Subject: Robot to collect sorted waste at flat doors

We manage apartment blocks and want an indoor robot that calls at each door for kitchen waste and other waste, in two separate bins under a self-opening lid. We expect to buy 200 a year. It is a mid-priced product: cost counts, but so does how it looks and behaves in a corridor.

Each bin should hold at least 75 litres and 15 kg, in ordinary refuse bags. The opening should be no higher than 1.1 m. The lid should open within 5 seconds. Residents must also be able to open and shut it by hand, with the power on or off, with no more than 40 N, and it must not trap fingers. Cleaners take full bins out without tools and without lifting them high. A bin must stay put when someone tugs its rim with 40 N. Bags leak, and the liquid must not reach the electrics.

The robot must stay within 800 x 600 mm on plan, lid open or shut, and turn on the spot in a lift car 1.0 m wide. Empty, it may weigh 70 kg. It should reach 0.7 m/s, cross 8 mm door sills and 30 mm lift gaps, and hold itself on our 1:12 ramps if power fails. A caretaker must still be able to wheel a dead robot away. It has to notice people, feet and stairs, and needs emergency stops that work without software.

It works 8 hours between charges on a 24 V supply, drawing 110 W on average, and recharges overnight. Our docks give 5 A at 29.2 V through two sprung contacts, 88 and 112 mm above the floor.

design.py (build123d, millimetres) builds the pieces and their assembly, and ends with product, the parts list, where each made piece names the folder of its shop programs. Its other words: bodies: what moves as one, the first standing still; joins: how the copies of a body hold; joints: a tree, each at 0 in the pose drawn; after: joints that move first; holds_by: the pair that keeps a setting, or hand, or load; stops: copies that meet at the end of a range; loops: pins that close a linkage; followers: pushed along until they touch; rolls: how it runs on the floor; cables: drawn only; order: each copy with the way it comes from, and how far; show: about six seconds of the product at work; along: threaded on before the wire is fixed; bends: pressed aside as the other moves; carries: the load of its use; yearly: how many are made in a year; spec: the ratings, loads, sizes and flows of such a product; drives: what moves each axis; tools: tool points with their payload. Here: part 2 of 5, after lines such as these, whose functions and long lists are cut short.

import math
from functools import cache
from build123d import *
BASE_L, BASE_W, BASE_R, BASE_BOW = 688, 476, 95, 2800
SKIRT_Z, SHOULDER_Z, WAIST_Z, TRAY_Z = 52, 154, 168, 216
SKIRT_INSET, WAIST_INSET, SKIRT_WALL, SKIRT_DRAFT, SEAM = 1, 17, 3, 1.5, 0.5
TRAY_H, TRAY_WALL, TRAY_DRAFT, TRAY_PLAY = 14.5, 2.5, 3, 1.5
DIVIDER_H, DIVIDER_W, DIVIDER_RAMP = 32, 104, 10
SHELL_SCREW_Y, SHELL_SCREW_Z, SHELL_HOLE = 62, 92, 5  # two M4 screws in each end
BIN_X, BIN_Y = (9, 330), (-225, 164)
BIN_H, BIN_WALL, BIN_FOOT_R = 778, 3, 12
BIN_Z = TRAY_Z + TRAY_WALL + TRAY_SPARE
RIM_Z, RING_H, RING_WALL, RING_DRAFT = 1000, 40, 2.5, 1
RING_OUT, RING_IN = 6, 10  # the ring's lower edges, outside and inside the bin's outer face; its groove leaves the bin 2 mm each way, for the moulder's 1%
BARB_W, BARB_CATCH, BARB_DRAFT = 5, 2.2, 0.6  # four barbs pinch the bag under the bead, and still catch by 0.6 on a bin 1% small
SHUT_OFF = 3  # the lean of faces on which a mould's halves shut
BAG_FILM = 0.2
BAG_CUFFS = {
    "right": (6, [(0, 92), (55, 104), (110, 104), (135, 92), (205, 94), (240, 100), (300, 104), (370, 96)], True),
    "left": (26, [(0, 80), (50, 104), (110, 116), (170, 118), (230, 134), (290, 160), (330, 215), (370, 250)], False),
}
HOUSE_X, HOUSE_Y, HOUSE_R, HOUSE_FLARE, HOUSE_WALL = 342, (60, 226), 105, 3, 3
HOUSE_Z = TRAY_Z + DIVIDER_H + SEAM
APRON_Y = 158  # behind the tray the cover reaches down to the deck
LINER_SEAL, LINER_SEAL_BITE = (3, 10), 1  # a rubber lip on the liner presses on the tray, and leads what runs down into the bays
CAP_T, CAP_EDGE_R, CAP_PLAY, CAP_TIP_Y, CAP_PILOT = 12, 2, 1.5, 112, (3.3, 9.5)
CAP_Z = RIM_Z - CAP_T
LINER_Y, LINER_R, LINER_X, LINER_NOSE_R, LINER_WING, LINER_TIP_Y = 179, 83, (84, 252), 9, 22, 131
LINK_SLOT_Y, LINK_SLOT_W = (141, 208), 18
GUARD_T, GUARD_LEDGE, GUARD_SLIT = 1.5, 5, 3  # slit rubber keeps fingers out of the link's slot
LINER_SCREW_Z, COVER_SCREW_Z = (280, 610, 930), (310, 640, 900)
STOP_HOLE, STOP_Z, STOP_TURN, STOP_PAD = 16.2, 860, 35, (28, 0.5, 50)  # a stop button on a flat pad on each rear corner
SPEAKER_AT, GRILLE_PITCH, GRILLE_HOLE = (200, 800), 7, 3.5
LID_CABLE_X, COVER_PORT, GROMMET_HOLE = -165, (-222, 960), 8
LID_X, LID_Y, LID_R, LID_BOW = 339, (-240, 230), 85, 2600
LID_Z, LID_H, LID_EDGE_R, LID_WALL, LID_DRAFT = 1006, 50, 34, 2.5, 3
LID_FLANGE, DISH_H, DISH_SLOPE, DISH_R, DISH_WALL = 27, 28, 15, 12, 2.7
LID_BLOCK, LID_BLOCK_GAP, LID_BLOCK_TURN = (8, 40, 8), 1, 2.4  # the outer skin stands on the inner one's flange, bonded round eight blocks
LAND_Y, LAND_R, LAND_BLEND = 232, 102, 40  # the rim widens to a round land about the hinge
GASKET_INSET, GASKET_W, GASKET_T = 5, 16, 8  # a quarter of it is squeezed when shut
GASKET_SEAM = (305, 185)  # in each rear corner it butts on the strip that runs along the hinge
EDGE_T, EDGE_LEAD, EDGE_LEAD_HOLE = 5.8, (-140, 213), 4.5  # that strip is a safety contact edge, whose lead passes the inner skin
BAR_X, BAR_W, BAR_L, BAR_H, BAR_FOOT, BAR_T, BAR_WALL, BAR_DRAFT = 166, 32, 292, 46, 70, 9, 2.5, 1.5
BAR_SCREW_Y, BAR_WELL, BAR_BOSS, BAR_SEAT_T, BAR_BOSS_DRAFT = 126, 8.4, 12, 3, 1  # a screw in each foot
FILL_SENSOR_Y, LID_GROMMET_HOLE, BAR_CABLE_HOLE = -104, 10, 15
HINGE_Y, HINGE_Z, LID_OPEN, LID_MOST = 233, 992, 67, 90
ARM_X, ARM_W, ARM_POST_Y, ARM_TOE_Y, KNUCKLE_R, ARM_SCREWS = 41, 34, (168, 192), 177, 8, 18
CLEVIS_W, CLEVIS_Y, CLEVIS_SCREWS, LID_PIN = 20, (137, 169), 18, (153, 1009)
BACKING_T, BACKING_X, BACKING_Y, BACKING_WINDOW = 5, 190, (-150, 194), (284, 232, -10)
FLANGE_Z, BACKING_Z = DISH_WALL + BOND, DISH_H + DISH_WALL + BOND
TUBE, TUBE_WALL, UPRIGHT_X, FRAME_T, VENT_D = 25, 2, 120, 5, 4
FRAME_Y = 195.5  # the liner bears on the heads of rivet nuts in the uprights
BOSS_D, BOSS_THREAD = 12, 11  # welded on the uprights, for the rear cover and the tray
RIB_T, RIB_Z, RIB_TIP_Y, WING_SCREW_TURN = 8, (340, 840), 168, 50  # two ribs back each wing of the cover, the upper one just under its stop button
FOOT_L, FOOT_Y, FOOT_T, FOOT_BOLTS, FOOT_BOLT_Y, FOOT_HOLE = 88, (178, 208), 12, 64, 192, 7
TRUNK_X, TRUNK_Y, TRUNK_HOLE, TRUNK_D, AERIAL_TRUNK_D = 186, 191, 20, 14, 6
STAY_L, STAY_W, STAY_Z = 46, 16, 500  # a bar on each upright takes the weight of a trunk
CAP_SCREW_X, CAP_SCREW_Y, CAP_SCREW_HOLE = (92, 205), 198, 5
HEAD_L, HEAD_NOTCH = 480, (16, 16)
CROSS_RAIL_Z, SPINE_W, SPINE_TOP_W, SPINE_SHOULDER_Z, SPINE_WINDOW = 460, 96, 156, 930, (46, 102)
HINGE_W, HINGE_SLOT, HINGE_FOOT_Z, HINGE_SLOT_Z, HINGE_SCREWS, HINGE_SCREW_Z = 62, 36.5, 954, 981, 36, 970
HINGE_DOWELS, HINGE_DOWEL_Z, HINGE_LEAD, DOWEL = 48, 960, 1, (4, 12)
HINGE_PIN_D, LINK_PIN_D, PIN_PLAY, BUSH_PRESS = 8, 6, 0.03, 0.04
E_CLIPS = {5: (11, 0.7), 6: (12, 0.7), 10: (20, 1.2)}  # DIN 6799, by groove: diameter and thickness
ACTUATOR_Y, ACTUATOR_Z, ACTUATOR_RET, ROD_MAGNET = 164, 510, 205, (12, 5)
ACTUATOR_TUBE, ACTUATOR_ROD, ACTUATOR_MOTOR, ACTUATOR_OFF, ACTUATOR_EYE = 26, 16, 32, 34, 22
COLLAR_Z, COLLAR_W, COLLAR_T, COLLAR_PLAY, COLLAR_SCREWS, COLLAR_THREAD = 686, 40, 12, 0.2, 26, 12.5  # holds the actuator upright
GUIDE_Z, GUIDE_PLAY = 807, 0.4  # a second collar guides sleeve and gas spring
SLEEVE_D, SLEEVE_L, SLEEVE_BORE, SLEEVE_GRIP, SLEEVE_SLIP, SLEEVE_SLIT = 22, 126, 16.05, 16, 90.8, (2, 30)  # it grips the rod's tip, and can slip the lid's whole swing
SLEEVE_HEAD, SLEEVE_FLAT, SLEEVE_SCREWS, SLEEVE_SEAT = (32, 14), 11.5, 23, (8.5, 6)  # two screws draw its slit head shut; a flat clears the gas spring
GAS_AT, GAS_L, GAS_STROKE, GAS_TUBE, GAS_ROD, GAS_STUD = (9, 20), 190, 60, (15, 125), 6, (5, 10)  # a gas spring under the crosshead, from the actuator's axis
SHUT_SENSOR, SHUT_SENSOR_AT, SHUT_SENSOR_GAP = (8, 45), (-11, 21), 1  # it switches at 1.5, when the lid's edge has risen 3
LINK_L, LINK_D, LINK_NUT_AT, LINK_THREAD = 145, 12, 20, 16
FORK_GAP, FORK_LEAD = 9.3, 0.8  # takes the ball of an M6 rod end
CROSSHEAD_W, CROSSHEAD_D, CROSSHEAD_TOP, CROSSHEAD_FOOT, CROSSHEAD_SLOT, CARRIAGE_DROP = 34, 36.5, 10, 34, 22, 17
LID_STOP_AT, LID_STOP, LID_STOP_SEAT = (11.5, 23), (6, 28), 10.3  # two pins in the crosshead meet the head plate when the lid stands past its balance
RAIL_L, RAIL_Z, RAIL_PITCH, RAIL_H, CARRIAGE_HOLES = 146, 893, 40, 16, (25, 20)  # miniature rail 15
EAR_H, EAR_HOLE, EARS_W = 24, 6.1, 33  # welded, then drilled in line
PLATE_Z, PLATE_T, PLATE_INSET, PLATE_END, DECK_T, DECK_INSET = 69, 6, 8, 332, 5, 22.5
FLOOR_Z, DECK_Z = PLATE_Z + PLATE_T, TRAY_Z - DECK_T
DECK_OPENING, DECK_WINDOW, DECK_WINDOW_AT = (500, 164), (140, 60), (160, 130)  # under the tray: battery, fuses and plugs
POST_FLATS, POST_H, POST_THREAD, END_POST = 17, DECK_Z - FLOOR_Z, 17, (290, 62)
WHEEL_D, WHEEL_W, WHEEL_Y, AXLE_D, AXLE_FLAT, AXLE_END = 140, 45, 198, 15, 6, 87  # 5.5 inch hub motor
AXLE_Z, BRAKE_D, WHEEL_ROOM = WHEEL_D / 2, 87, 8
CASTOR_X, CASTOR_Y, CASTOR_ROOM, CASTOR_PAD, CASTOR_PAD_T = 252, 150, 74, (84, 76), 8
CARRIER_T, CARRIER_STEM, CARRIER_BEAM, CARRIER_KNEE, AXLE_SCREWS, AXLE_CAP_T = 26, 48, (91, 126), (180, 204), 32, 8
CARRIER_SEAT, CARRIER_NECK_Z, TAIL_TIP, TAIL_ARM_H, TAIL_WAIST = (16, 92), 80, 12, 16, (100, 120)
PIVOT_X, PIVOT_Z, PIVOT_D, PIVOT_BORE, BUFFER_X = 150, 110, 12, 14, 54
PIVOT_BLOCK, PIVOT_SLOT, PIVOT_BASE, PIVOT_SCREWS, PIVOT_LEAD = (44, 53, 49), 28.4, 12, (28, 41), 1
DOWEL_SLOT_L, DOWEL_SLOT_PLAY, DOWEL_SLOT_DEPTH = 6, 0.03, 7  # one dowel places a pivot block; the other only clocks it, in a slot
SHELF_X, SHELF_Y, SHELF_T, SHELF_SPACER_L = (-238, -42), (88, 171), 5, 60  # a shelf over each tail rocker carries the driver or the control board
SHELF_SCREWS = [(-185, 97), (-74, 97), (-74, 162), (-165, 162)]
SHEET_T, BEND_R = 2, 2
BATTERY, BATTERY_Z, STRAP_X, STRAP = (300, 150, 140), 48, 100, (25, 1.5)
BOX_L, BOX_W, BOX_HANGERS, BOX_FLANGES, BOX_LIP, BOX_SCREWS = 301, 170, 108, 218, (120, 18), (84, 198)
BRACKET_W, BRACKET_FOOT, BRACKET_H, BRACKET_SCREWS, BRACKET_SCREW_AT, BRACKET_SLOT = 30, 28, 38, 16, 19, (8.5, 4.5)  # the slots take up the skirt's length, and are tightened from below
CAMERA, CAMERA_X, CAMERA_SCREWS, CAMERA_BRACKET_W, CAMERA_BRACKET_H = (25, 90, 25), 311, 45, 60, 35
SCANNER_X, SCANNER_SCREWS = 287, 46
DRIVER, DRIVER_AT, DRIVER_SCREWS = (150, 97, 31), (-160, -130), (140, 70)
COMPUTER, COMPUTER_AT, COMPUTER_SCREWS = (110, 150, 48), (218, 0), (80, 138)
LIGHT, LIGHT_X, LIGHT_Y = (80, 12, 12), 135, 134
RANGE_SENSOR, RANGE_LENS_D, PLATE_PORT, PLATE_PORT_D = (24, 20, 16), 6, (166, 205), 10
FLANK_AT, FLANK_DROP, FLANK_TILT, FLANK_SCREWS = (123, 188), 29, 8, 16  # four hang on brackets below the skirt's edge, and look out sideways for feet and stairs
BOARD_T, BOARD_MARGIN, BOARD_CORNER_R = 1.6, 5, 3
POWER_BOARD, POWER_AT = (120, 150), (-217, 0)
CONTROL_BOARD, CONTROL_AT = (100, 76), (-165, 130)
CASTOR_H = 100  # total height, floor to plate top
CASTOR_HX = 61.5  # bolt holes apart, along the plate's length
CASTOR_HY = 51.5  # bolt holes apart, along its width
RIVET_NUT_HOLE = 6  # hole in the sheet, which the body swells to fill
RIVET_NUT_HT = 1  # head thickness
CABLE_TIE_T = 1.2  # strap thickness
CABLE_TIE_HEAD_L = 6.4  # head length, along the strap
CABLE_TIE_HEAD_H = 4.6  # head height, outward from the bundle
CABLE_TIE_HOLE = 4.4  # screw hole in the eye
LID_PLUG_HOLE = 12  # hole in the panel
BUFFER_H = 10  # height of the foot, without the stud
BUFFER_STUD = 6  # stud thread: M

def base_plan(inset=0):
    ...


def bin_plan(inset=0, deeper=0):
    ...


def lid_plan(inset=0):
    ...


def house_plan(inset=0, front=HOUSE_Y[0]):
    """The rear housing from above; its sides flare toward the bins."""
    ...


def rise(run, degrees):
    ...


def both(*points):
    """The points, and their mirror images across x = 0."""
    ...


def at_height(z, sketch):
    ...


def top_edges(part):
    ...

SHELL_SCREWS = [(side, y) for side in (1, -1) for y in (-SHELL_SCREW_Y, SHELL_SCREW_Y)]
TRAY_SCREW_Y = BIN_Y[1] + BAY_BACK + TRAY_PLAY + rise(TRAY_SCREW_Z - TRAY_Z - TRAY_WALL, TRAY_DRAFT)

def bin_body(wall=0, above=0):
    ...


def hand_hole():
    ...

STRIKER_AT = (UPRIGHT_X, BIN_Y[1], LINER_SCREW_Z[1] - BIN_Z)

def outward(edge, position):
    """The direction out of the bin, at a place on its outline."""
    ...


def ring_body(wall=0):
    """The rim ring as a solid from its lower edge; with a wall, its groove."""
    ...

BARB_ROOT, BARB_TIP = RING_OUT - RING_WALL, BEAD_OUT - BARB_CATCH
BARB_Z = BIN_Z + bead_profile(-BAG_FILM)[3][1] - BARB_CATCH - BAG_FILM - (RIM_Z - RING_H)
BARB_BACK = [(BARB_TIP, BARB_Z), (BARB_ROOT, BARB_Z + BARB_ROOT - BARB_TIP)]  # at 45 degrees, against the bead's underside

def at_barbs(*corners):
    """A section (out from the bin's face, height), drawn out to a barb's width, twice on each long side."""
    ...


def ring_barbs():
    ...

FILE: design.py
def ring_windows():
    """Over each barb, the mould's blade that forms its back leaves a slit in the ring's top.."""
    height = RING_H - BARB_Z
    return at_barbs(*BARB_BACK, (BARB_ROOT + rise(height, BARB_DRAFT), RING_H), (BARB_TIP - rise(height, SHUT_OFF), RING_H))


@cache
def make_right_ring():
    with BuildPart() as ring:
        add(ring_body())
        add(ring_body(RING_WALL), mode=Mode.SUBTRACT)
        add(ring_barbs())
        add(ring_windows(), mode=Mode.SUBTRACT)
    return ring.part


def make_left_ring():
    return mirror(make_right_ring(), Plane.YZ)


def bag(bulge, hem, tucked):
    """A bin bag, from the bin's underside: it lines the bin, goes over the rim and hangs outside in slanting folds."""
    top, under_ring = RIM_Z - RING_WALL - BIN_Z, RIM_Z - RING_H - BIN_Z - 0.3
    path, count = bin_plan().wire(), 72
    spots = [(path @ (k / count), outward(path, k / count)) for k in range(count)]
    depth, rows = max(d for _, d in hem) - RING_H + 10, []
    steps = round(depth / 14)
    for row in range(steps + 1):
        drop, points = depth * row / steps, []
        for k, (p, out) in enumerate(spots):
            fold = 0.5 + 0.3 * math.sin(2 * math.pi * 11 * k / count + drop / 9) + 0.2 * math.sin(2 * math.pi * 19 * k / count - drop / 13)
            free = min(1, max(0, (30 - p.Y) / 120))  # it lies closer toward the housing and the other bin
            swell = bulge * free * max(0, out.X) * math.exp(-(((drop - 70) / 55) ** 2))
            points.append(p + out * (2.2 + fold * (3.5 + 6 * free * max(0, out.X, -out.Y) * min(1, drop / 20)) + swell) + Vector(0, 0, under_ring - drop))
        rows.append(Wire([Edge.make_spline(points, periodic=True, parameters=list(range(count + 1)))]))
    with BuildPart(mode=Mode.PRIVATE) as film:
        add(Solid.make_loft(rows))
        with BuildSketch(Plane.XZ):
            with BuildLine():
                edge = Spline(*[(x, top - d) for x, d in hem])
                Polyline(edge @ 1, (hem[-1][0], 0), (hem[0][0], 0), edge @ 0)
            make_face()
        extrude(amount=BASE_W, both=True, mode=Mode.SUBTRACT)
        add(split(bin_body(-BAG_FILM, top - BIN_H), Plane.XY.offset(under_ring - 1), mode=Mode.PRIVATE))
        if tucked:
            extrude(hand_hole(), BASE_W, dir=(0, -1, 0), mode=Mode.SUBTRACT)
        add(bin_body(), mode=Mode.SUBTRACT)
        add(bin_body(BIN_WALL, (top - BIN_H) / 2))
        over_screw = Location(STRIKER_AT, (90, 0, 0)) * Pos(0, 0, BIN_WALL)  # it lies over the head of the striker's screw
        dent = lambda grow: over_screw * Cone(7 + grow, 4 + grow, 2.4 + grow, align=(Align.CENTER, Align.CENTER, Align.MIN), mode=Mode.PRIVATE)
        add(bin_body(BIN_WALL + BAG_FILM, 2) - dent(BAG_FILM), mode=Mode.SUBTRACT)
        add(dent(0), mode=Mode.SUBTRACT)
    return film.part


def make_right_bag():
    return bag(*BAG_CUFFS["right"])


def make_left_bag():
    return mirror(bag(*BAG_CUFFS["left"]), Plane.YZ)


# ======== Rear housing
HOUSE_H, APRON_H = CAP_Z - SEAM - HOUSE_Z, DIVIDER_H
GRILLE = [(SPEAKER_AT[0] + i * GRILLE_PITCH, SPEAKER_AT[1] + k * GRILLE_PITCH) for k in range(-2, 3) for i in range(-2, 3) if abs(i * k) < 4]
COVER_HOLES = [
    *[(x, z, SHELL_HOLE) for z in COVER_SCREW_Z for x in (-UPRIGHT_X, UPRIGHT_X)],
    *[(x, z, GRILLE_HOLE) for x, z in GRILLE],
    (*COVER_PORT, GROMMET_HOLE),
]


def cover_notches():
    """Where the hinge blocks pass through the cover's top edge, seen from behind."""
    with BuildSketch(mode=Mode.PRIVATE) as notches:
        with Locations(*both((ARM_X, CAP_Z - HOUSE_Z))):
            RectangleRounded(HINGE_W + 4, 2 * (CAP_Z - HINGE_FOOT_Z + 2), 4)
    return notches.sketch


def on_corner(side, degrees, z, proud=0):
    """A place on the outside of a rear corner, so many degrees round from the back; its z points out and its y up."""
    y, turn = HOUSE_Y[1] - HOUSE_R, math.radians(degrees)
    x = HOUSE_X - rise(y - HOUSE_Y[0], HOUSE_FLARE) - HOUSE_R / math.cos(math.radians(HOUSE_FLARE))
    out = Vector(side * math.sin(turn), math.cos(turn), 0)
    return Plane(Vector(side * x, y, z) + out * (HOUSE_R + proud), x_dir=Vector(0, 0, 1).cross(out), z_dir=out).location


STOP_PADS = [on_corner(side, STOP_TURN, STOP_Z - HOUSE_Z, STOP_PAD[1]) for side in (-1, 1)]
WING_SCREWS = [on_corner(side, WING_SCREW_TURN, z - HOUSE_Z) for z in RIB_Z for side in (-1, 1)]
CORNER_HOLES = [(STOP_HOLE, STOP_PADS), (SHELL_HOLE, WING_SCREWS)]


def cover_body(wall=0, front=HOUSE_Y[0], beyond=0):
    """The rear cover as a solid; with a wall, the room inside it."""
    d, _, flank = STOP_PAD
    r = d / 2 - rise(wall, (90 - flank) / 2)
    with BuildPart(mode=Mode.PRIVATE) as body:
        extrude(at_height(-APRON_H - beyond, house_plan(wall, front)), APRON_H + HOUSE_H + 2 * beyond)
        with Locations(*[pad * Pos(0, 0, -wall) for pad in STOP_PADS]):
            Cone(r + rise(4, flank), r, 4, align=(Align.CENTER, Align.CENTER, Align.MAX))
    return body.part


def make_rear_cover():
    with BuildPart() as cover:
        add(cover_body())
        add(cover_body(HOUSE_WALL, HOUSE_Y[0] - 1, 1), mode=Mode.SUBTRACT)
        with Locations((0, APRON_Y, 0)):  # its wings stand over the tray
            Box(BASE_L, BASE_W, APRON_H, align=(Align.CENTER, Align.MAX, Align.MAX), mode=Mode.SUBTRACT)
        for d, places in CORNER_HOLES:
            with Locations(*places):
                Hole(d / 2, 2 * HOUSE_WALL)
        back = Plane.XZ.offset(-HOUSE_Y[1])
        with BuildSketch(back):
            add(cover_notches())
            for x, z, d in COVER_HOLES:
                with Locations((x, z - HOUSE_Z)):
                    Circle(d / 2)
        extrude(amount=2 * HOUSE_WALL, mode=Mode.SUBTRACT)
    return cover.part


def liner_room(wall=0):
    """What lies behind the liner's face, from above: two bays for the bins, and the cusp between them."""
    centre_y = LINER_Y - LINER_R
    with BuildSketch(mode=Mode.PRIVATE) as room:
        with Locations((0, centre_y + 10)):
            Rectangle(2 * HOUSE_X, HOUSE_Y[1] - centre_y, align=(Align.CENTER, Align.MIN))
        with Locations(*both((sum(LINER_X) / 2, centre_y))):
            SlotCenterToCenter(LINER_X[1] - LINER_X[0], 2 * (LINER_R + wall), mode=Mode.SUBTRACT)
        nose_y = centre_y + math.sqrt((LINER_R + LINER_NOSE_R) ** 2 - LINER_X[0] ** 2)
        touch = (LINER_NOSE_R - wall) / (LINER_R + LINER_NOSE_R)
        with Locations((0, nose_y - touch * (nose_y - centre_y))):
            Rectangle(LINER_X[0], LINER_R, align=(Align.CENTER, Align.MAX), mode=Mode.SUBTRACT)
        with Locations((0, nose_y)):
            Circle(LINER_NOSE_R - wall)
    return room.sketch


LINER_END_X = LINER_X[1] + LINER_R * math.cos(math.radians(LINER_WING))


def liner_band(front, back):
    """From above, what lies between two depths behind the liner's face, out to the tips of its wings."""
    with BuildSketch(mode=Mode.PRIVATE) as band:
        add(liner_room(front))
        add(liner_room(back), mode=Mode.SUBTRACT)
        Rectangle(2 * LINER_END_X, 2 * HOUSE_Y[1], mode=Mode.INTERSECT)
        with Locations(*both((LINER_END_X, LINER_TIP_Y))):
            Rectangle(30, 30, align=(Align.CENTER, Align.MAX), mode=Mode.SUBTRACT)
    return band.sketch


def make_liner_seal():
    """Its foot and lip are drawn as one band."""
    with BuildPart() as seal:
        extrude(liner_band(-LINER_SEAL[0], 0), LINER_SEAL[1])
    return seal.part


def make_liner():
    with BuildPart() as liner:
        extrude(liner_band(0, HOUSE_WALL), HOUSE_H)
        with BuildSketch(Plane.XZ.offset(-LINER_Y)):
            with Locations(*both(*[(UPRIGHT_X, z - HOUSE_Z) for z in LINER_SCREW_Z])):
                Circle(SHELL_HOLE / 2)
        extrude(amount=-2 * HOUSE_WALL, mode=Mode.SUBTRACT)
    return liner.part


SPINE_Y = FRAME_Y + TUBE / 2  # the spine plate's front face
HINGE_FACE_Y = SPINE_Y + FRAME_T
CAP_POCKET_H = RIM_Z - HINGE_Z + 1


def cap_plan():
    with BuildSketch(mode=Mode.PRIVATE) as outline:
        add(house_plan())
        bay = bin_plan(-RING_OUT - CAP_PLAY)
        add([bay, bay.mirror(Plane.YZ)], mode=Mode.SUBTRACT)
        with Locations((0, CAP_TIP_Y)):
            Rectangle(BIN_X[1], BASE_W, align=(Align.CENTER, Align.MAX), mode=Mode.SUBTRACT)
        with Locations(*both((ARM_X, HOUSE_Y[1]))):
            RectangleRounded(HINGE_W + 6, 2 * (HOUSE_Y[1] - HINGE_FACE_Y + 1), 4.5, mode=Mode.SUBTRACT)
    return outline.sketch


def link_slot(width=LINK_SLOT_W, longer=0):
    with BuildSketch(mode=Mode.PRIVATE) as slot:
        with Locations((0, sum(LINK_SLOT_Y) / 2)):
            SlotOverall(LINK_SLOT_Y[1] - LINK_SLOT_Y[0] + 2 * longer, width, rotation=90)
    return slot.sketch


def guard_seat(play=0):
    return link_slot(LINK_SLOT_W + 2 * (GUARD_LEDGE - play), GUARD_LEDGE - play)


def make_link_guard():
    """Two lips, which the link parts as it passes; they are relieved where it stands with the lid open."""
    way = UPPER_PIN - LOWER_PIN
    with BuildPart() as guard:
        with BuildSketch():
            add(guard_seat(0.3))
            add(link_slot(GUARD_SLIT), mode=Mode.SUBTRACT)
            with Locations((0, round(ACTUATOR_Y + (RIM_Z - GUARD_T / 2 - LOWER_PIN.Z) * way.Y / way.Z))):
                SlotOverall(LINK_D + 3, LINK_D + 0.2, rotation=90, mode=Mode.SUBTRACT)
        extrude(amount=GUARD_T)
    return guard.part


def arm_pockets():
    with BuildSketch(mode=Mode.PRIVATE) as pockets:
        with Locations(*both((ARM_X, ARM_TOE_Y))):
            RectangleRounded(ARM_W + 4, HOUSE_Y[1] - ARM_TOE_Y, 4.5, align=(Align.CENTER, Align.MIN))
    return pockets.sketch


def make_housing_cap():
    with BuildPart() as cap:
        extrude(cap_plan(), CAP_T)
        with BuildPart(mode=Mode.INTERSECT):  # the outer edge is rounded
            extrude(house_plan(front=0), CAP_T)
            fillet(edges().group_by(Axis.Z)[-1], CAP_EDGE_R)
        extrude(link_slot(), CAP_T, mode=Mode.SUBTRACT)
        extrude(at_height(CAP_T, guard_seat()), -GUARD_T, mode=Mode.SUBTRACT)
        extrude(at_height(CAP_T, arm_pockets()), -CAP_POCKET_H, mode=Mode.SUBTRACT)
        with Locations(*both(*[(x, CAP_SCREW_Y, 0) for x in CAP_SCREW_X])):
            Cylinder(CAP_PILOT[0] / 2, 2 * CAP_PILOT[1], mode=Mode.SUBTRACT)  # pilots for 4.2 mm tapping screws
    return cap.part


# ======== Lid
BAR_SCREWS = both((BAR_X, -BAR_SCREW_Y), (BAR_X, BAR_SCREW_Y))
BAR_CABLES = both((BAR_X, FILL_SENSOR_Y))


def lid_dome(wall=0, below=0):
    """The outer skin as a solid; with a wall, the room under it."""
    with BuildPart(mode=Mode.PRIVATE) as dome:
        extrude(at_height(-below, lid_plan(wall - rise(below, LID_DRAFT))), LID_H - wall + below, taper=LID_DRAFT)
        fillet(top_edges(dome), LID_EDGE_R - wall)
    return dome.part


def lid_cable_port():
    """Where the fill sensors' cable leaves the lid's rear wall; its z points out."""
    z, lean = LID_WALL + 9, math.radians(LID_DRAFT)
    radius, swing = LID_BOW - rise(z, LID_DRAFT), math.asin(LID_CABLE_X / LID_BOW)
    at = (radius * math.sin(swing), LID_Y[1] - LID_BOW + radius * math.cos(swing), z)
    return Plane(at, z_dir=(math.sin(swing) * math.cos(lean), math.cos(swing) * math.cos(lean), math.sin(lean))).location


ARM_BOLTS = both(*[(ARM_X + side * ARM_SCREWS / 2, sum(ARM_POST_Y) / 2) for side in (-1, 1)])
CLEVIS_BOLTS = [(0, LID_PIN[0] + side * CLEVIS_SCREWS / 2) for side in (-1, 1)]
LID_PLUGS = ARM_BOLTS + CLEVIS_BOLTS  # a key reaches these screws through plugged holes


def make_lid_outer_skin():
    with BuildPart() as skin:
        add(lid_dome())
        add(lid_dome(LID_WALL, 1), mode=Mode.SUBTRACT)
        split(bisect_by=Plane.XY.offset(FLANGE_Z))
        with Locations(lid_cable_port()):
            Cylinder(GROMMET_HOLE / 2, 4 * LID_WALL, mode=Mode.SUBTRACT)
        with Locations(*[(x, y, LID_H) for x, y in LID_PLUGS]):
            Hole(LID_PLUG_HOLE / 2, 2 * LID_WALL)
    return skin.part


def make_lid_block():
    with BuildPart() as block:
        Box(*LID_BLOCK, align=(Align.CENTER, Align.CENTER, Align.MIN))
    return block.part


def lid_block_places():
    """Two on each bowed side, a film of adhesive inside the outer skin's wall."""
    radius = LID_BOW - LID_WALL - rise(FLANGE_Z + LID_BLOCK[2], LID_DRAFT) - LID_BLOCK_GAP - LID_BLOCK[0] / 2
    centres = [(LID_X - LID_BOW, 0), (0, LID_Y[1] - LID_BOW), (LID_BOW - LID_X, 0), (0, LID_Y[0] + LID_BOW)]
    return [Pos(*centre, FLANGE_Z) * Rot(0, 0, 90 * k + side * LID_BLOCK_TURN) * Pos(radius, 0) for k, centre in enumerate(centres) for side in (-1, 1)]


def dish_plan(inset=0):
    with BuildSketch(mode=Mode.PRIVATE) as mouth:
        add(lid_plan(LID_FLANGE + inset))
        with Locations((0, LAND_Y)):
            Circle(LAND_R + inset, mode=Mode.SUBTRACT)
        fillet(mouth.vertices().sort_by_distance((0, LAND_Y))[:2], LAND_BLEND - inset)
    return mouth.sketch


def lid_dish(wall=0, below=5):
    """The room in the lid's dish, on a slab that lies under the rim; with a wall, grown by it."""
    grow = wall / math.cos(math.radians(DISH_SLOPE)) - rise(wall, DISH_SLOPE)
    with BuildPart(mode=Mode.PRIVATE) as dish:
        loft([at_height(wall, dish_plan(-grow)), at_height(wall + DISH_H, dish_plan(rise(DISH_H, DISH_SLOPE) - grow))], ruled=True)
        fillet(top_edges(dish), DISH_R + wall)
        with Locations((0, 0, -below)):
            Box(2 * LID_X + 80, LID_Y[1] - LID_Y[0] + 80, below + wall, align=(Align.CENTER, Align.CENTER, Align.MIN))
        fillet(dish.faces().filter_by(Plane.XY).sort_by(Axis.Z)[1].inner_wires()[0].edges(), 6 - wall)
    return dish.part


def lid_windows():
    """Openings in the hinge land for the arms and the clevis."""
    with BuildSketch(mode=Mode.PRIVATE) as windows:
        with Locations(*both((ARM_X, sum(ARM_POST_Y) / 2))):
            RectangleRounded(ARM_W + 2.4, ARM_POST_Y[1] - ARM_POST_Y[0] + 2.4, 3.2)
        with Locations((0, sum(CLEVIS_Y) / 2)):
            RectangleRounded(CLEVIS_W + 2.4, CLEVIS_Y[1] - CLEVIS_Y[0] + 2.4, 3.2)
    return windows.sketch


def make_lid_inner_skin():
    with BuildPart() as skin:
        add(lid_dish(DISH_WALL, 1))
        add(lid_dish(), mode=Mode.SUBTRACT)
        extrude(at_height(-1, lid_plan()), LID_H, mode=Mode.INTERSECT)
        extrude(lid_windows(), DISH_WALL + 2, mode=Mode.SUBTRACT)
        with Locations(*[(x, y, BACKING_Z) for x, y in BAR_SCREWS]):
            Hole(4.5 / 2, 2 * DISH_WALL)
        with Locations(*[(x, y, BACKING_Z) for x, y in BAR_CABLES]):
            Hole(BAR_CABLE_HOLE / 2, 2 * DISH_WALL)
        with Locations((*EDGE_LEAD, DISH_WALL)):
            Hole(EDGE_LEAD_HOLE / 2, DISH_WALL)
    return skin.part


def gasket_run(mode, apart=0):
    """The band round the lid's rim: the run between its two seams (INTERSECT), or the rest (SUBTRACT)."""
    apex = GASKET_SEAM[1] - GASKET_SEAM[0] + apart
    with BuildSketch(mode=Mode.PRIVATE) as run:
        add(lid_plan(GASKET_INSET))
        add(lid_plan(GASKET_INSET + GASKET_W), mode=Mode.SUBTRACT)
        Polygon((0, apex), (BASE_L, apex + BASE_L), (-BASE_L, apex + BASE_L), align=None, mode=mode)
    return run.sketch


def make_gasket():
    """It keeps smell in and buffers the lid. It bridges the cusp between the bins, so it is not airtight."""
    with BuildPart() as gasket:
        extrude(gasket_run(Mode.SUBTRACT), GASKET_T)
    return gasket.part


def make_safety_edge():
    """A finger between lid and housing presses it, and the lid opens again."""
    with BuildPart() as edge:
        extrude(gasket_run(Mode.INTERSECT, 2 * SEAM), EDGE_T)
    return edge.part


def bar_body(wall=0):
    """A lid bar as a drafted block that hangs from z = 0; with a wall, the room inside it."""
    with BuildPart(mode=Mode.PRIVATE) as body:
        with BuildSketch():
            RectangleRounded(BAR_W - 2 * wall, BAR_L - 2 * wall, 5.5 - wall)
        extrude(amount=wall - BAR_H, taper=BAR_DRAFT)
        fillet(body.edges().group_by(Axis.Z)[0], 3.5 - wall)
    return body.part


def bar_arch():
    half, deep = BAR_L / 2 - BAR_FOOT, BAR_H - BAR_T
    with BuildSketch(mode=Mode.PRIVATE) as arch:
        Polygon((-half, 0), (rise(deep, 2 * BAR_DRAFT) - half, -deep), (half - rise(deep, 2 * BAR_DRAFT), -deep), (half, 0), align=None)
        fillet(arch.vertices().group_by(Axis.Y)[0], 5)
    return Plane.YZ * arch.sketch


def bar_cone(d, top, height):
    """A drafted round in each foot of a lid bar, d across at its top."""
    with BuildPart(mode=Mode.PRIVATE) as cones:
        with Locations((0, -BAR_SCREW_Y, top), (0, BAR_SCREW_Y, top)):
            Cone(d / 2 + rise(height, BAR_BOSS_DRAFT), d / 2, height, align=(Align.CENTER, Align.CENTER, Align.MAX))
    return cones.part


def bar_wells():
    return bar_cone(BAR_WELL, -BAR_SEAT_T, BAR_H - BAR_SEAT_T) + bar_cone(4.5, 0, BAR_SEAT_T)


def make_lid_bar():
    """A channel that bridges two hollow feet, each with a well for its screw; the front foot houses the fill sensor."""
    with BuildPart() as bar:
        add(bar_body())
        extrude(bar_arch(), BAR_W, both=True, mode=Mode.SUBTRACT)
        add(bar_body(BAR_WALL), mode=Mode.SUBTRACT)
        add(bar_cone(BAR_BOSS, 0, BAR_H - 1))
        fillet([e for e in bar.edges().filter_by(GeomType.CIRCLE) if e.is_closed and e.center().Z < -BAR_H / 2], 1)
        add(bar_wells(), mode=Mode.SUBTRACT)
        with Locations((0, FILL_SENSOR_Y, -BAR_H)):
            Cylinder(2.5, 4 * BAR_WALL, mode=Mode.SUBTRACT)  # the sensor's window
    return bar.part


# ======== Lid hinge and drive
def grid(size, at=(0, 0)):
    """The four corners of a hole pattern."""
    return [(at[0] + i * size[0] / 2, at[1] + k * size[1] / 2) for i, k in ((-1, -1), (1, -1), (1, 1), (-1, 1))]


def holes(table):
    """The circles of a table of (diameter, places)."""
    with BuildSketch(mode=Mode.PRIVATE) as pattern:
        for d, places in table:
            with Locations(*places):
                Circle(d / 2)
    return pattern.sketch


def fork_slot(width, depth, lead):
    """The section of a fork's slot, from its mouth at y = 0 downward, with a lead-in."""
    half = [(width / 2, -depth), (width / 2, -lead), (width / 2 + lead, 0)]
    with BuildSketch(mode=Mode.PRIVATE) as section:
        Polygon(*half, *[(-x, y) for x, y in half[::-1]], align=None)
    return section.sketch


BACKING_HOLES = [(4, BAR_SCREWS), (4.5, CLEVIS_BOLTS), (5.5, ARM_BOLTS), (LID_GROMMET_HOLE, BAR_CABLES)]


def make_backing_plate():
    with BuildPart() as plate:
        with BuildSketch():
            with Locations((0, sum(BACKING_Y) / 2)):
                RectangleRounded(2 * BACKING_X, BACKING_Y[1] - BACKING_Y[0], 20)
            with Locations((0, BACKING_WINDOW[2])):
                RectangleRounded(*BACKING_WINDOW[:2], 20, mode=Mode.SUBTRACT)
            add(holes(BACKING_HOLES), mode=Mode.SUBTRACT)
        extrude(amount=BACKING_T)
    return plate.part


ARM_TOP = LID_Z + BACKING_Z - HINGE_Z
ARM_BORE, ARM_THREAD = 10, 14  # H7, for flanged bushes 8 x 10


def arm_side():
    """A hinge arm from the side, about the hinge: a post up to the backing plate, and a leg under the safety edge."""
    front, back, toe, sole = ARM_POST_Y[0] - HINGE_Y, ARM_POST_Y[1] - HINGE_Y, ARM_TOE_Y - HINGE_Y, KNUCKLE_R + 2
    with BuildSketch(mode=Mode.PRIVATE) as side:
        Polygon((front, ARM_TOP), (front, sole), (toe, sole), (toe + sole, 0), (0, 0), (0, KNUCKLE_R), (back, KNUCKLE_R), (back, ARM_TOP), align=None)
        Circle(KNUCKLE_R)
        fillet([side.vertices().sort_by_distance(p)[0] for p in ((toe, sole), (toe + sole, 0), (-KNUCKLE_R, 0), (back, KNUCKLE_R))], 5.5)
        fillet(side.vertices().sort_by_distance((front, sole))[0], 3)
    return side.sketch


def make_hinge_arm():
    with BuildPart() as arm:
        extrude(Plane.YZ * arm_side(), ARM_W / 2, both=True)
        with Locations(Plane.YZ):
            Hole(ARM_BORE / 2)
        with Locations(*both((ARM_SCREWS / 2, sum(ARM_POST_Y) / 2 - HINGE_Y, ARM_TOP))):
            Hole(5 / 2, ARM_THREAD + 1)
    return arm.part


HINGE_D, HINGE_H = HINGE_Y + KNUCKLE_R - HINGE_FACE_Y, RIM_Z - HINGE_FOOT_Z
HINGE_SINK, HINGE_DOWEL_SEAT = HINGE_D - 11, DOWEL[1] - FRAME_T + 0.5
HINGE_DOWEL_AT = both((HINGE_DOWELS / 2, HINGE_FACE_Y - HINGE_Y, HINGE_DOWEL_Z - HINGE_Z))


def make_hinge_block():
    """The fixed fork of a hinge, about its pin."""
    with BuildPart() as block:
        with Locations((0, KNUCKLE_R, KNUCKLE_R)):
            Box(HINGE_W, HINGE_D, HINGE_H, align=(Align.CENTER, Align.MAX, Align.MAX))
        fillet(block.edges().filter_by(Axis.X).group_by(Axis.Y)[-1], KNUCKLE_R)
        extrude(at_height(KNUCKLE_R, Plane.XZ * fork_slot(HINGE_SLOT, RIM_Z - HINGE_SLOT_Z, HINGE_LEAD)), HINGE_D, both=True, mode=Mode.SUBTRACT)
        with Locations(*[Location(at, (90, 0, 0)) for at in HINGE_DOWEL_AT]):
            Hole(DOWEL[0] / 2, HINGE_DOWEL_SEAT)
        with Locations(Plane.YZ):
            Hole(HINGE_PIN_D / 2)
        with Locations(*[Location((x, KNUCKLE_R, HINGE_SCREW_Z - HINGE_Z), (-90, 0, 0)) for x in (-HINGE_SCREWS / 2, HINGE_SCREWS / 2)]):
            CounterBoreHole(5.5 / 2, 10 / 2, HINGE_SINK)
    return block.part


PIN_COLLAR, GROOVE_PLAY = 1.75, 0.05
HINGE_PIN = (HINGE_PIN_D - PIN_PLAY, HINGE_W + 0.4, 6)  # diameter, length between the clips, groove
LINK_PIN = (LINK_PIN_D - PIN_PLAY, CROSSHEAD_W + 0.2, 5)
PIVOT_PIN = (PIVOT_D - PIN_PLAY, PIVOT_BLOCK[1] + 0.4, 10)


def groove_sizes(groove):
    """The width of an E-clip's groove, and the length from its inner flank to the pin's end."""
    width = E_CLIPS[groove][1] + GROOVE_PLAY
    return width, width + PIN_COLLAR


def clip_pin(d, grip, groove):
    """A pin with a groove for an E-clip at each end."""
    width, end = groove_sizes(groove)
    with BuildPart(mode=Mode.PRIVATE) as pin:
        Cylinder(d / 2, grip + 2 * end)
        chamfer(pin.edges().filter_by(GeomType.CIRCLE), 0.4)
        for side in (-1, 1):
            with BuildSketch(Plane.XY.offset(side * grip / 2)):
                Circle(d)
                Circle(groove / 2, mode=Mode.SUBTRACT)
            extrude(amount=side * width, mode=Mode.SUBTRACT)
    return pin.part


def make_hinge_pin():
    return clip_pin(*HINGE_PIN)


def make_link_pin():
    return clip_pin(*LINK_PIN)


CLEVIS_L, CLEVIS_TOP, CLEVIS_TIP, CLEVIS_SLOT, CLEVIS_THREAD = CLEVIS_Y[1] - CLEVIS_Y[0], LID_Z + BACKING_Z - LID_PIN[1], 8, 11.5, 10


def make_clevis():
    """The lid's fork for the link, about its pin."""
    with BuildPart() as clevis:
        with Locations((0, 0, -CLEVIS_TIP)):
            Box(CLEVIS_W, CLEVIS_L, CLEVIS_TOP + CLEVIS_TIP, align=(Align.CENTER, Align.CENTER, Align.MIN))
        extrude(at_height(-CLEVIS_TIP, Rot(-90, 0, 0) * fork_slot(FORK_GAP, CLEVIS_TIP + CLEVIS_SLOT, FORK_LEAD)), CLEVIS_L, both=True, mode=Mode.SUBTRACT)
        with Locations(Plane.YZ):
            Hole(LINK_PIN_D / 2)
        with Locations(*[(0, y - LID_PIN[0], CLEVIS_TOP) for _, y in CLEVIS_BOLTS]):
            Hole(4 / 2, CLEVIS_THREAD + 0.5)
    return clevis.part


CROSSHEAD_BACK = SPINE_Y - RAIL_H - ACTUATOR_Y

def make_crosshead():
    """About the link's pin. It stands on the sleeve's magnet, and leads the link's side force into the rail.."""
    with BuildPart() as head:
        with Locations((0, CROSSHEAD_BACK, CROSSHEAD_TOP)):
            Box(CROSSHEAD_W, CROSSHEAD_D, CROSSHEAD_TOP + CROSSHEAD_FOOT, align=(Align.CENTER, Align.MAX, Align.MAX))
        extrude(at_height(CROSSHEAD_TOP, Plane.XZ * fork_slot(FORK_GAP, CROSSHEAD_SLOT, FORK_LEAD)), CROSSHEAD_D, both=True, mode=Mode.SUBTRACT)
        with Locations(Plane.YZ):
            Hole(LINK_PIN_D / 2)
        with Locations(*[Location((x, 0, z), (90, 0, 0)) for x, z in grid(CARRIAGE_HOLES, (0, -CARRIAGE_DROP))]):
            Hole(3.4 / 2)
        with Locations(*both((*LID_STOP_AT, CROSSHEAD_TOP))):
            Hole(LID_STOP[0] / 2, LID_STOP_SEAT)
    return head.part


COLLAR_BACK = SPINE_Y - ACTUATOR_Y
COLLAR_TAPS = both((COLLAR_SCREWS / 2, COLLAR_BACK, COLLAR_T / 2))
COLLAR_BORES = [(ACTUATOR_TUBE + COLLAR_PLAY, [(0, 0)])]
GUIDE_BORES = [(SLEEVE_D + GUIDE_PLAY, [(0, 0)]), (GAS_TUBE[0] + GUIDE_PLAY, [GAS_AT])]
SHUT_SENSOR_HOLE = SHUT_SENSOR[0] + 0.5


def collar(table):
    """About the actuator's axis, with a table of holes; it is screwed to the spine from behind."""
    with BuildPart(mode=Mode.PRIVATE) as plate:
        with BuildSketch():
            Rectangle(COLLAR_W, COLLAR_BACK, align=(Align.CENTER, Align.MIN))
            Circle(COLLAR_W / 2)
            add(holes(table), mode=Mode.SUBTRACT)
        extrude(amount=COLLAR_T)
        with Locations(*[Location(at, (-90, 0, 0)) for at in COLLAR_TAPS]):
            Hole(4 / 2, COLLAR_THREAD)
    return plate.part


def make_actuator_collar():
    """The gas spring stands on it.."""
    return collar(COLLAR_BORES + [(GAS_STUD[0], [GAS_AT])])


def make_guide_collar():
    """It also carries the lid-shut sensor.."""
    return collar(GUIDE_BORES + [(SHUT_SENSOR_HOLE, [SHUT_SENSOR_AT])])


MAGNET_STUD, SLEEVE_DEPTH, SLEEVE_EDGE = 8, SLEEVE_GRIP + SLEEVE_SLIP, 0.5
SLEEVE_THREAD = MAGNET_STUD + 2
SLEEVE_SEATS = [Location(at, (90, 0, 0)) for at in both((SLEEVE_SCREWS / 2, -SLEEVE_SEAT[1], SLEEVE_HEAD[1] / 2))]


def make_slip_sleeve():
    """From its slit mouth, which grips the actuator's rod. Its screws are set so that it slips at 180 N.."""
    with BuildPart() as sleeve:
        for d, height in ((SLEEVE_D, SLEEVE_L), SLEEVE_HEAD):
            Cylinder(d / 2, height, align=(Align.CENTER, Align.CENTER, Align.MIN))
        Cylinder(SLEEVE_BORE / 2, 2 * SLEEVE_DEPTH, mode=Mode.SUBTRACT)
        chamfer(sleeve.edges().group_by(Axis.Z)[0] + top_edges(sleeve), SLEEVE_EDGE)
        split(bisect_by=Plane.XZ.offset(-SLEEVE_FLAT))
        Box(2 * SLEEVE_D, SLEEVE_SLIT[0], 2 * SLEEVE_SLIT[1], mode=Mode.SUBTRACT)
        with Locations(*SLEEVE_SEATS):
            Cylinder(SLEEVE_SEAT[0] / 2, SLEEVE_D, align=(Align.CENTER, Align.CENTER, Align.MIN), mode=Mode.SUBTRACT)
            Hole(4.5 / 2, SLEEVE_SEAT[1])
            Hole(4 / 2)
        with Locations((0, 0, SLEEVE_L)):
            Hole(4 / 2, SLEEVE_THREAD)
    return sleeve.part


def tapped_rod(d, length, thread, edge=0.5):
    """A round bar from z = 0, tapped M6 at both ends."""
    with BuildPart(mode=Mode.PRIVATE) as rod:
        Cylinder(d / 2, length, align=(Align.CENTER, Align.CENTER, Align.MIN))
        chamfer(rod.edges().filter_by(GeomType.CIRCLE), edge)
        with Locations((0, 0, 0), (0, 0, length)):
            Cylinder(6 / 2, 2 * thread, mode=Mode.SUBTRACT)
    return rod.part


LINK_ROD_AT = LINK_NUT_AT + 3
LINK_ROD_L = LINK_L - 2 * LINK_ROD_AT


def make_link_rod():
    return tapped_rod(LINK_D, LINK_ROD_L, LINK_THREAD)


# ======== Rear frame: MIG welded
UPRIGHT_Z, HEAD_Z = TRAY_Z + FOOT_T, CAP_Z - FRAME_T
UPRIGHT_L, CROSS_RAIL_L, TUBE_R = HEAD_Z - UPRIGHT_Z, 2 * UPRIGHT_X - TUBE, 3
FRAME_BOLTS = both(*[(UPRIGHT_X + side * FOOT_BOLTS / 2, FOOT_BOLT_Y) for side in (-1, 1)])
CAP_SCREWS = both(*[(x, CAP_SCREW_Y) for x in CAP_SCREW_X])
RAIL_SCREWS = [(0, RAIL_Z + (k - 1.5) * RAIL_PITCH) for k in range(4)]
HINGE_BOLTS = both(*[(ARM_X + side * HINGE_SCREWS / 2, HINGE_SCREW_Z) for side in (-1, 1)])
HINGE_DOWEL_PLACES = both(*[(ARM_X + x, HINGE_DOWEL_Z) for x, _, _ in HINGE_DOWEL_AT])
COLLAR_BOLTS = both(*[(COLLAR_SCREWS / 2, z + COLLAR_T / 2) for z in (COLLAR_Z, GUIDE_Z)])
SPINE_TAPS = [(3, RAIL_SCREWS), (5, HINGE_BOLTS)]


def square_tube(length):
    with BuildPart(mode=Mode.PRIVATE) as tube:
        with BuildSketch():
            RectangleRounded(TUBE, TUBE, TUBE_R)
            RectangleRounded(TUBE - 2 * TUBE_WALL, TUBE - 2 * TUBE_WALL, TUBE_R - TUBE_WALL, mode=Mode.SUBTRACT)
        extrude(amount=length)
    return tube.part


UPRIGHT_HOLES = [(0, -TUBE / 2, z - UPRIGHT_Z) for z in LINER_SCREW_Z]
COVER_IN = HOUSE_Y[1] - HOUSE_WALL
BOSS_L = COVER_IN - SPINE_Y


def make_upright():
    with BuildPart() as upright:
        add(square_tube(UPRIGHT_L))
        with Locations(*[Location(at, (90, 0, 0)) for at in UPRIGHT_HOLES]):
            Cylinder(RIVET_NUT_HOLE / 2, 4 * TUBE_WALL, mode=Mode.SUBTRACT)
    return upright.part


def make_cover_boss():
    with BuildPart() as boss:
        Cylinder(BOSS_D / 2, BOSS_L, align=(Align.CENTER, Align.CENTER, Align.MIN))
        chamfer(top_edges(boss), 0.5)
        with Locations((0, 0, BOSS_L)):
            Hole(4 / 2, BOSS_THREAD)
    return boss.part


BAY_WALL = (TRAY_WALL + rise(TRAY_WALL, TRAY_DRAFT)) * math.cos(math.radians(TRAY_DRAFT))
TRAY_BOSS_L = (FRAME_Y - TUBE / 2 - TRAY_SCREW_Y) / math.cos(math.radians(TRAY_DRAFT)) - BAY_WALL


def make_tray_boss():
    """Its foot is sawn at the slant of the bay's wall, so that this lies flat on its end."""
    with BuildPart() as boss:
        Cylinder(BOSS_D / 2, 2 * TRAY_BOSS_L)
        split(bisect_by=Plane.XY.rotated((TRAY_DRAFT, 0, 0)))
        Hole(4 / 2)
    return boss.part


RIB_TAP = on_corner(1, WING_SCREW_TURN, RIB_T / 2, -HOUSE_WALL)


def make_wing_rib():
    """From an upright's back, along the inside of the rear cover and round its corner."""
    with BuildPart() as rib:
        with BuildSketch() as outline:
            add(house_plan(HOUSE_WALL))
            add(house_plan(HOUSE_WALL + BOSS_L), mode=Mode.SUBTRACT)
            with Locations((UPRIGHT_X - TUBE / 2, RIB_TIP_Y)):
                Rectangle(HOUSE_X, HOUSE_R, align=(Align.MIN, Align.MIN), mode=Mode.INTERSECT)
            fillet(outline.vertices().group_by(Axis.Y)[0], 3)
        extrude(amount=RIB_T)
        with Locations(RIB_TAP):
            Hole(4 / 2, BOSS_L + 1)
    return rib.part


def tie_offset(bundle):
    """From the screw of a cable tie to its bundle's middle: along the stay, and off it."""
    return bundle / 2 + CABLE_TIE_HEAD_H + CABLE_TIE_HOLE, (bundle + CABLE_TIE_T + CABLE_TIE_HEAD_L) / 2


STAY_SCREW_X, STAY_Y = TRUNK_X - tie_offset(TRUNK_D)[0], TRUNK_Y + tie_offset(TRUNK_D)[1]
STAY_TAP = (STAY_SCREW_X - UPRIGHT_X - TUBE / 2, 0)


def make_cable_stay():
    with BuildPart() as stay:
        with BuildSketch() as outline:
            Rectangle(STAY_L, STAY_W, align=(Align.MIN, Align.CENTER))
            fillet(outline.vertices().group_by(Axis.X)[-1], 5)
            add(holes([(4, [STAY_TAP])]), mode=Mode.SUBTRACT)
        extrude(amount=FRAME_T / 2, both=True)
    return stay.part


def make_cross_rail():
    with BuildPart() as rail:
        add(square_tube(CROSS_RAIL_L))
        with Locations((0, -TUBE / 2, CROSS_RAIL_L / 2)):
            Cylinder(VENT_D / 2, 4 * TUBE_WALL, rotation=(90, 0, 0), mode=Mode.SUBTRACT)  # vent for welding
    return rail.part


FOOT_HOLES = both((FOOT_BOLTS / 2, FOOT_BOLT_Y))


def make_frame_foot():
    with BuildPart() as foot:
        with BuildSketch():
            with Locations((0, sum(FOOT_Y) / 2)):
                RectangleRounded(FOOT_L, FOOT_Y[1] - FOOT_Y[0], 4)
            add(holes([(FOOT_HOLE, FOOT_HOLES)]), mode=Mode.SUBTRACT)
        extrude(amount=FOOT_T)
    return foot.part


def make_head_plate():
    with BuildPart() as plate:
        with BuildSketch():
            with Locations((0, FRAME_Y - TUBE / 2)):
                RectangleRounded(HEAD_L, TUBE + FRAME_T, 4, align=(Align.CENTER, Align.MIN))
                RectangleRounded(HEAD_NOTCH[0], 2 * HEAD_NOTCH[1], 4, mode=Mode.SUBTRACT)
            add(holes([(CAP_SCREW_HOLE, CAP_SCREWS)]), mode=Mode.SUBTRACT)
        extrude(amount=FRAME_T)
    return plate.part


def make_spine():
    """Carries the lid's hinges, rail and actuator. Its y is the height above the floor."""
    low, slope = CROSS_RAIL_Z - TUBE / 4, (SPINE_TOP_W - SPINE_W) / 2
    half = [(SPINE_W / 2, low), (SPINE_W / 2, SPINE_SHOULDER_Z - slope), (SPINE_TOP_W / 2, SPINE_SHOULDER_Z), (SPINE_TOP_W / 2, HEAD_Z)]
    with BuildPart() as spine:
        with BuildSketch():
            Polygon(*half, *[(-x, y) for x, y in half[::-1]], align=None)
            with Locations((0, ACTUATOR_Z + EAR_H / 2 + 4)):  # room for the actuator's motor
                RectangleRounded(SPINE_WINDOW[0], SPINE_WINDOW[1], 6, align=(Align.CENTER, Align.MIN), mode=Mode.SUBTRACT)
            add(holes(SPINE_TAPS + [(DOWEL[0], HINGE_DOWEL_PLACES), (4.5, COLLAR_BOLTS)]), mode=Mode.SUBTRACT)
        extrude(amount=FRAME_T)
    return spine.part


def make_actuator_ear():
    with BuildPart() as ear:
        with BuildSketch():
            Rectangle(SPINE_Y - ACTUATOR_Y, EAR_H, align=(Align.MIN, Align.CENTER))
            Circle(EAR_H / 2)
            Circle(EAR_HOLE / 2, mode=Mode.SUBTRACT)
        extrude(amount=FRAME_T)
    return ear.part


# ======== Chassis
DECK_POSTS = both((END_POST[0], -END_POST[1]), END_POST) + [(x, -y) for x, y in FRAME_BOLTS]
POSTS = DECK_POSTS + FRAME_BOLTS
CASTORS = both((CASTOR_X, -CASTOR_Y), (CASTOR_X, CASTOR_Y))
CARRIER_Y, PAD_TOP = CASTOR_Y - CASTOR_HY / 2, CASTOR_H + CASTOR_PAD_T  # a rocker lies over its castor's inner screws
SHELF_Z = FLOOR_Z + SHELF_SPACER_L + SHELF_T
PIVOTS = both((PIVOT_X, -CARRIER_Y), (PIVOT_X, CARRIER_Y))
PIVOT_DOWEL_AT = both((PIVOT_SCREWS[0] / 2, 0))
PIVOT_BOLTS, PIVOT_DOWELS = [p for at in PIVOTS for p in grid(PIVOT_SCREWS, at)], [(x + dx, y) for x, y in PIVOTS for dx, _ in PIVOT_DOWEL_AT]
BUFFERS = [(BUFFER_X, side * CARRIER_Y) for side in (-1, 1)]
BRACKET_Z = PLATE_Z - SHEET_T
BRACKET_X = BASE_L / 2 - SKIRT_INSET - SKIRT_WALL - RIVET_NUT_HT - rise(BRACKET_Z - SKIRT_Z, SKIRT_DRAFT)
BRACKET_BOLTS = [(side * (BRACKET_X - BRACKET_SCREW_AT), y + k * BRACKET_SCREWS / 2) for side, y in SHELL_SCREWS for k in (-1, 1)]
CAMERA_BOLTS = [(CAMERA_X - BRACKET_SCREW_AT, k * BRACKET_SCREWS) for k in (-1, 1)]
DRIVER_BOLTS, COMPUTER_BOLTS = grid(DRIVER_SCREWS, DRIVER_AT), grid(COMPUTER_SCREWS, COMPUTER_AT)
LIGHTS = both((LIGHT_X, -LIGHT_Y), (LIGHT_X, LIGHT_Y))
FLANK_BOLTS = both(*[(FLANK_AT[0] + k * BRACKET_SCREWS / 2, side * (FLANK_AT[1] - BRACKET_SCREW_AT)) for side in (-1, 1) for k in (-1, 1)])


def board_holes(size, at=(0, 0)):
    return grid((size[0] - 2 * BOARD_MARGIN, size[1] - 2 * BOARD_MARGIN), at)


def shelf_bolts(side):
    return [(x, side * y) for x, y in SHELF_SCREWS]


def castor_bolts(at):
    return grid((CASTOR_HX, CASTOR_HY), at)


POWER_STANDOFFS, CONTROL_STANDOFFS = board_holes(POWER_BOARD, POWER_AT), board_holes(CONTROL_BOARD, CONTROL_AT)
SHELF_BOLTS = shelf_bolts(-1) + shelf_bolts(1)
PLATE_TAPS = [(3, POWER_STANDOFFS), (4, BRACKET_BOLTS + FLANK_BOLTS + CAMERA_BOLTS + COMPUTER_BOLTS), (6, SHELF_BOLTS + PIVOT_BOLTS + BUFFERS + grid(BOX_SCREWS))]
PLATE_HOLES = [(6.6, POSTS), (PLATE_PORT_D, both(PLATE_PORT)), (DOWEL[0], PIVOT_DOWELS)]


def make_bottom_plate():
    with BuildPart() as plate:
        with BuildSketch():
            add(base_plan(PLATE_INSET))
            Rectangle(2 * PLATE_END, BASE_W, mode=Mode.INTERSECT)
            RectangleRounded(BATTERY[0] + 6, BATTERY[1] + 10, 5, mode=Mode.SUBTRACT)  # the battery stands in its box, below the plate
            with GridLocations(2 * (CASTOR_X + CASTOR_ROOM), 2 * (CASTOR_Y + CASTOR_ROOM), 2, 2):
                RectangleRounded(4 * CASTOR_ROOM, 4 * CASTOR_ROOM, CASTOR_ROOM, mode=Mode.SUBTRACT)
            with Locations((0, -BASE_W / 2), (0, BASE_W / 2)):  # room for wheel, brake and stem
                for width, y in ((WHEEL_D, WHEEL_Y - WHEEL_W / 2 - 4), (BRAKE_D, CARRIER_Y + CARRIER_T / 2), (CARRIER_STEM, BOX_FLANGES / 2)):
                    RectangleRounded(width + 2 * WHEEL_ROOM, BASE_W - 2 * y, 6, mode=Mode.SUBTRACT)
            add(holes(PLATE_HOLES + PLATE_TAPS), mode=Mode.SUBTRACT)
        extrude(amount=PLATE_T)
    return plate.part


SCANNER_BOLTS = grid((SCANNER_SCREWS, SCANNER_SCREWS), (SCANNER_X, 0)) + grid((SCANNER_SCREWS, SCANNER_SCREWS), (-SCANNER_X, 0))
HEAD_SINK = 0.3  # the tray slides over these screws
DECK_SINKS = [(6.6, 13.4 + 2 * HEAD_SINK, DECK_POSTS), (3.4, 6.7 + 2 * HEAD_SINK, SCANNER_BOLTS)]
DECK_HOLES = [(6.6, FRAME_BOLTS), (TRUNK_HOLE, both((TRUNK_X, TRUNK_Y)))]


def make_deck():
    with BuildPart() as deck:
        with BuildSketch():
            add(base_plan(DECK_INSET))
            add(holes(DECK_HOLES), mode=Mode.SUBTRACT)
            RectangleRounded(*DECK_OPENING, 10, mode=Mode.SUBTRACT)
            with GridLocations(2 * DECK_WINDOW_AT[0], 2 * DECK_WINDOW_AT[1], 2, 2):
                RectangleRounded(*DECK_WINDOW, 10, mode=Mode.SUBTRACT)
        extrude(amount=DECK_T)
        for d, head, places in DECK_SINKS:
            with Locations(*[(x, y, DECK_T) for x, y in places]):
                CounterSinkHole(d / 2, head / 2, counter_sink_angle=90)
    return deck.part


POST_CORNERS, POST_CHAMFER = POST_FLATS / math.cos(math.radians(30)), 1.2


def make_post():
    """Hexagon bar, which a spanner holds."""
    with BuildPart() as post:
        add(tapped_rod(POST_CORNERS + 0.2, POST_H, POST_THREAD, POST_CHAMFER + 0.1))
        with BuildSketch():
            RegularPolygon(POST_FLATS / 2, 6, major_radius=False)
        extrude(amount=POST_H, mode=Mode.INTERSECT)
    return post.part


AXLE_THREAD, CLAMP_GAP = 17, 0.5
CARRIER_FOOT, CARRIER_TAPS = AXLE_Z + CLAMP_GAP - AXLE_FLAT, [CASTOR_X + side * CASTOR_HX / 2 for side in (-1, 1)]
TAIL_ARM = (CARRIER_SEAT[1] + BUFFER_H, CARRIER_SEAT[1] + BUFFER_H + TAIL_ARM_H)


def rocker_side(upper, tip, lower):
    """A rocker from the side, with its castor at +x. Its inner end runs from the bends of its top, round the tip's corners, to the bends of its underside."""
    end, knee = CASTOR_X + CASTOR_PAD[0] / 2, [(CARRIER_KNEE[0], CARRIER_BEAM[0]), (CARRIER_KNEE[1], PAD_TOP)]
    with BuildSketch(mode=Mode.PRIVATE) as side:
        Polygon(*upper, *tip, *lower, *knee, (end, PAD_TOP), (end, CARRIER_BEAM[1]), align=None)
        fillet([side.vertices().sort_by_distance(p)[0] for p in upper + lower + knee], 7)
    return side.sketch


def carrier_side():
    (low, high), (x, seat), stem = CARRIER_BEAM, CARRIER_SEAT, CARRIER_STEM / 2
    with BuildSketch(mode=Mode.PRIVATE) as side:
        add(rocker_side([(x + high - seat, high), (x, seat)], [(-stem, seat), (-stem, CARRIER_FOOT), (stem, CARRIER_FOOT)], [(stem, CARRIER_NECK_Z), (stem + low - CARRIER_NECK_Z, low)]))
        with Locations((0, AXLE_Z - AXLE_D / 2)):
            SlotCenterToCenter(AXLE_D, AXLE_D, rotation=90, mode=Mode.SUBTRACT)
    return side.sketch


def tail_rocker_side():
    (low, high), (under, over), (thin, full) = CARRIER_BEAM, TAIL_ARM, TAIL_WAIST
    return rocker_side([(full, high), (thin, over)], [(-TAIL_TIP, over), (-TAIL_TIP, under)], [(thin, under), (full, low)])


def rocker(side):
    """About its middle plane, from the floor under the motor's axle; bored for its pivot and tapped for its castor."""
    with BuildPart(mode=Mode.PRIVATE) as beam:
        extrude(Plane.XZ * side, CARRIER_T / 2, both=True)
        with Locations(Location((PIVOT_X, 0, PIVOT_Z), (90, 0, 0))):
            Hole(PIVOT_BORE / 2)
        with Locations(*[(x, 0, CARRIER_BEAM[1]) for x in CARRIER_TAPS]):
            Hole(8 / 2)
    return beam.part


def make_wheel_carrier():
    """A cap clamps the motor's axle in its stem, by the flat."""
    with BuildPart() as carrier:
        add(rocker(carrier_side()))
        with Locations(*both((AXLE_SCREWS / 2, 0, CARRIER_FOOT))):
            Cylinder(6 / 2, 2 * AXLE_THREAD, mode=Mode.SUBTRACT)
    return carrier.part


def make_tail_rocker():
    with BuildPart() as beam:
        add(rocker(tail_rocker_side()))
        with Locations((0, 0, TAIL_ARM[1])):
            Hole(BUFFER_STUD / 2)
    return beam.part


def dowel_slot():
    """It points at the block's round dowel hole, and takes up the scatter of the dowels' distance."""
    with BuildSketch(mode=Mode.PRIVATE) as slot:
        with Locations(PIVOT_DOWEL_AT[1]):
            SlotOverall(DOWEL_SLOT_L, DOWEL[0] + DOWEL_SLOT_PLAY)
    return slot.sketch


def make_pivot_block():
    """The fork in which a rocker swings."""
    length, width, height = PIVOT_BLOCK
    with BuildPart() as block:
        Box(*PIVOT_BLOCK, align=(Align.CENTER, Align.CENTER, Align.MIN))
        extrude(at_height(height, Plane.YZ * fork_slot(PIVOT_SLOT, height - PIVOT_BASE, PIVOT_LEAD)), length, both=True, mode=Mode.SUBTRACT)
        with Locations(Location((0, 0, PIVOT_Z - FLOOR_Z), (90, 0, 0))):
            Hole(PIVOT_D / 2)
        extrude(holes([(6.6, grid(PIVOT_SCREWS)), (DOWEL[0], PIVOT_DOWEL_AT[:1])]), height, mode=Mode.SUBTRACT)
        extrude(dowel_slot(), DOWEL_SLOT_DEPTH, mode=Mode.SUBTRACT)
    return block.part


def make_pivot_pin():
    return clip_pin(*PIVOT_PIN)


PAD_HOLES, PAD_TAPS = castor_bolts((0, 0))[:2], castor_bolts((0, 0))[2:]


def make_castor_pad():
    """Lies between a castor and its rocker; two of the castor's screws pass on into the rocker."""
    with BuildPart() as pad:
        with BuildSketch():
            RectangleRounded(*CASTOR_PAD, 3)
            add(holes([(9, PAD_HOLES), (8, PAD_TAPS)]), mode=Mode.SUBTRACT)
        extrude(amount=CASTOR_PAD_T)
    return pad.part


SHELF_TAPS = {side: [(BUFFER_STUD, [(-BUFFER_X, side * CARRIER_Y)]), unit] for side, unit in ((-1, (4, DRIVER_BOLTS)), (1, (3, CONTROL_STANDOFFS)))}
SHELF_SINK = (6.6, 13.4)


def shelf(side):
    with BuildPart(mode=Mode.PRIVATE) as plate:
        with BuildSketch():
            with Locations((sum(SHELF_X) / 2, side * sum(SHELF_Y) / 2)):
                RectangleRounded(SHELF_X[1] - SHELF_X[0], SHELF_Y[1] - SHELF_Y[0], 3)
            add(holes(SHELF_TAPS[side]), mode=Mode.SUBTRACT)
        extrude(amount=SHELF_T)
        with Locations(*[(x, y, SHELF_T) for x, y in shelf_bolts(side)]):
            CounterSinkHole(SHELF_SINK[0] / 2, SHELF_SINK[1] / 2, counter_sink_angle=90)
    return plate.part


def make_driver_shelf():
    return shelf(-1)


def make_board_shelf():
    return shelf(1)


AXLE_CAP_HOLES = both((AXLE_SCREWS / 2, 0))


def make_axle_cap():
    with BuildPart() as cap:
        with BuildSketch():
            RectangleRounded(CARRIER_STEM + 2, CARRIER_T, 4)
            add(holes([(6.6, AXLE_CAP_HOLES)]), mode=Mode.SUBTRACT)
        extrude(amount=AXLE_CAP_T)
    return cap.part
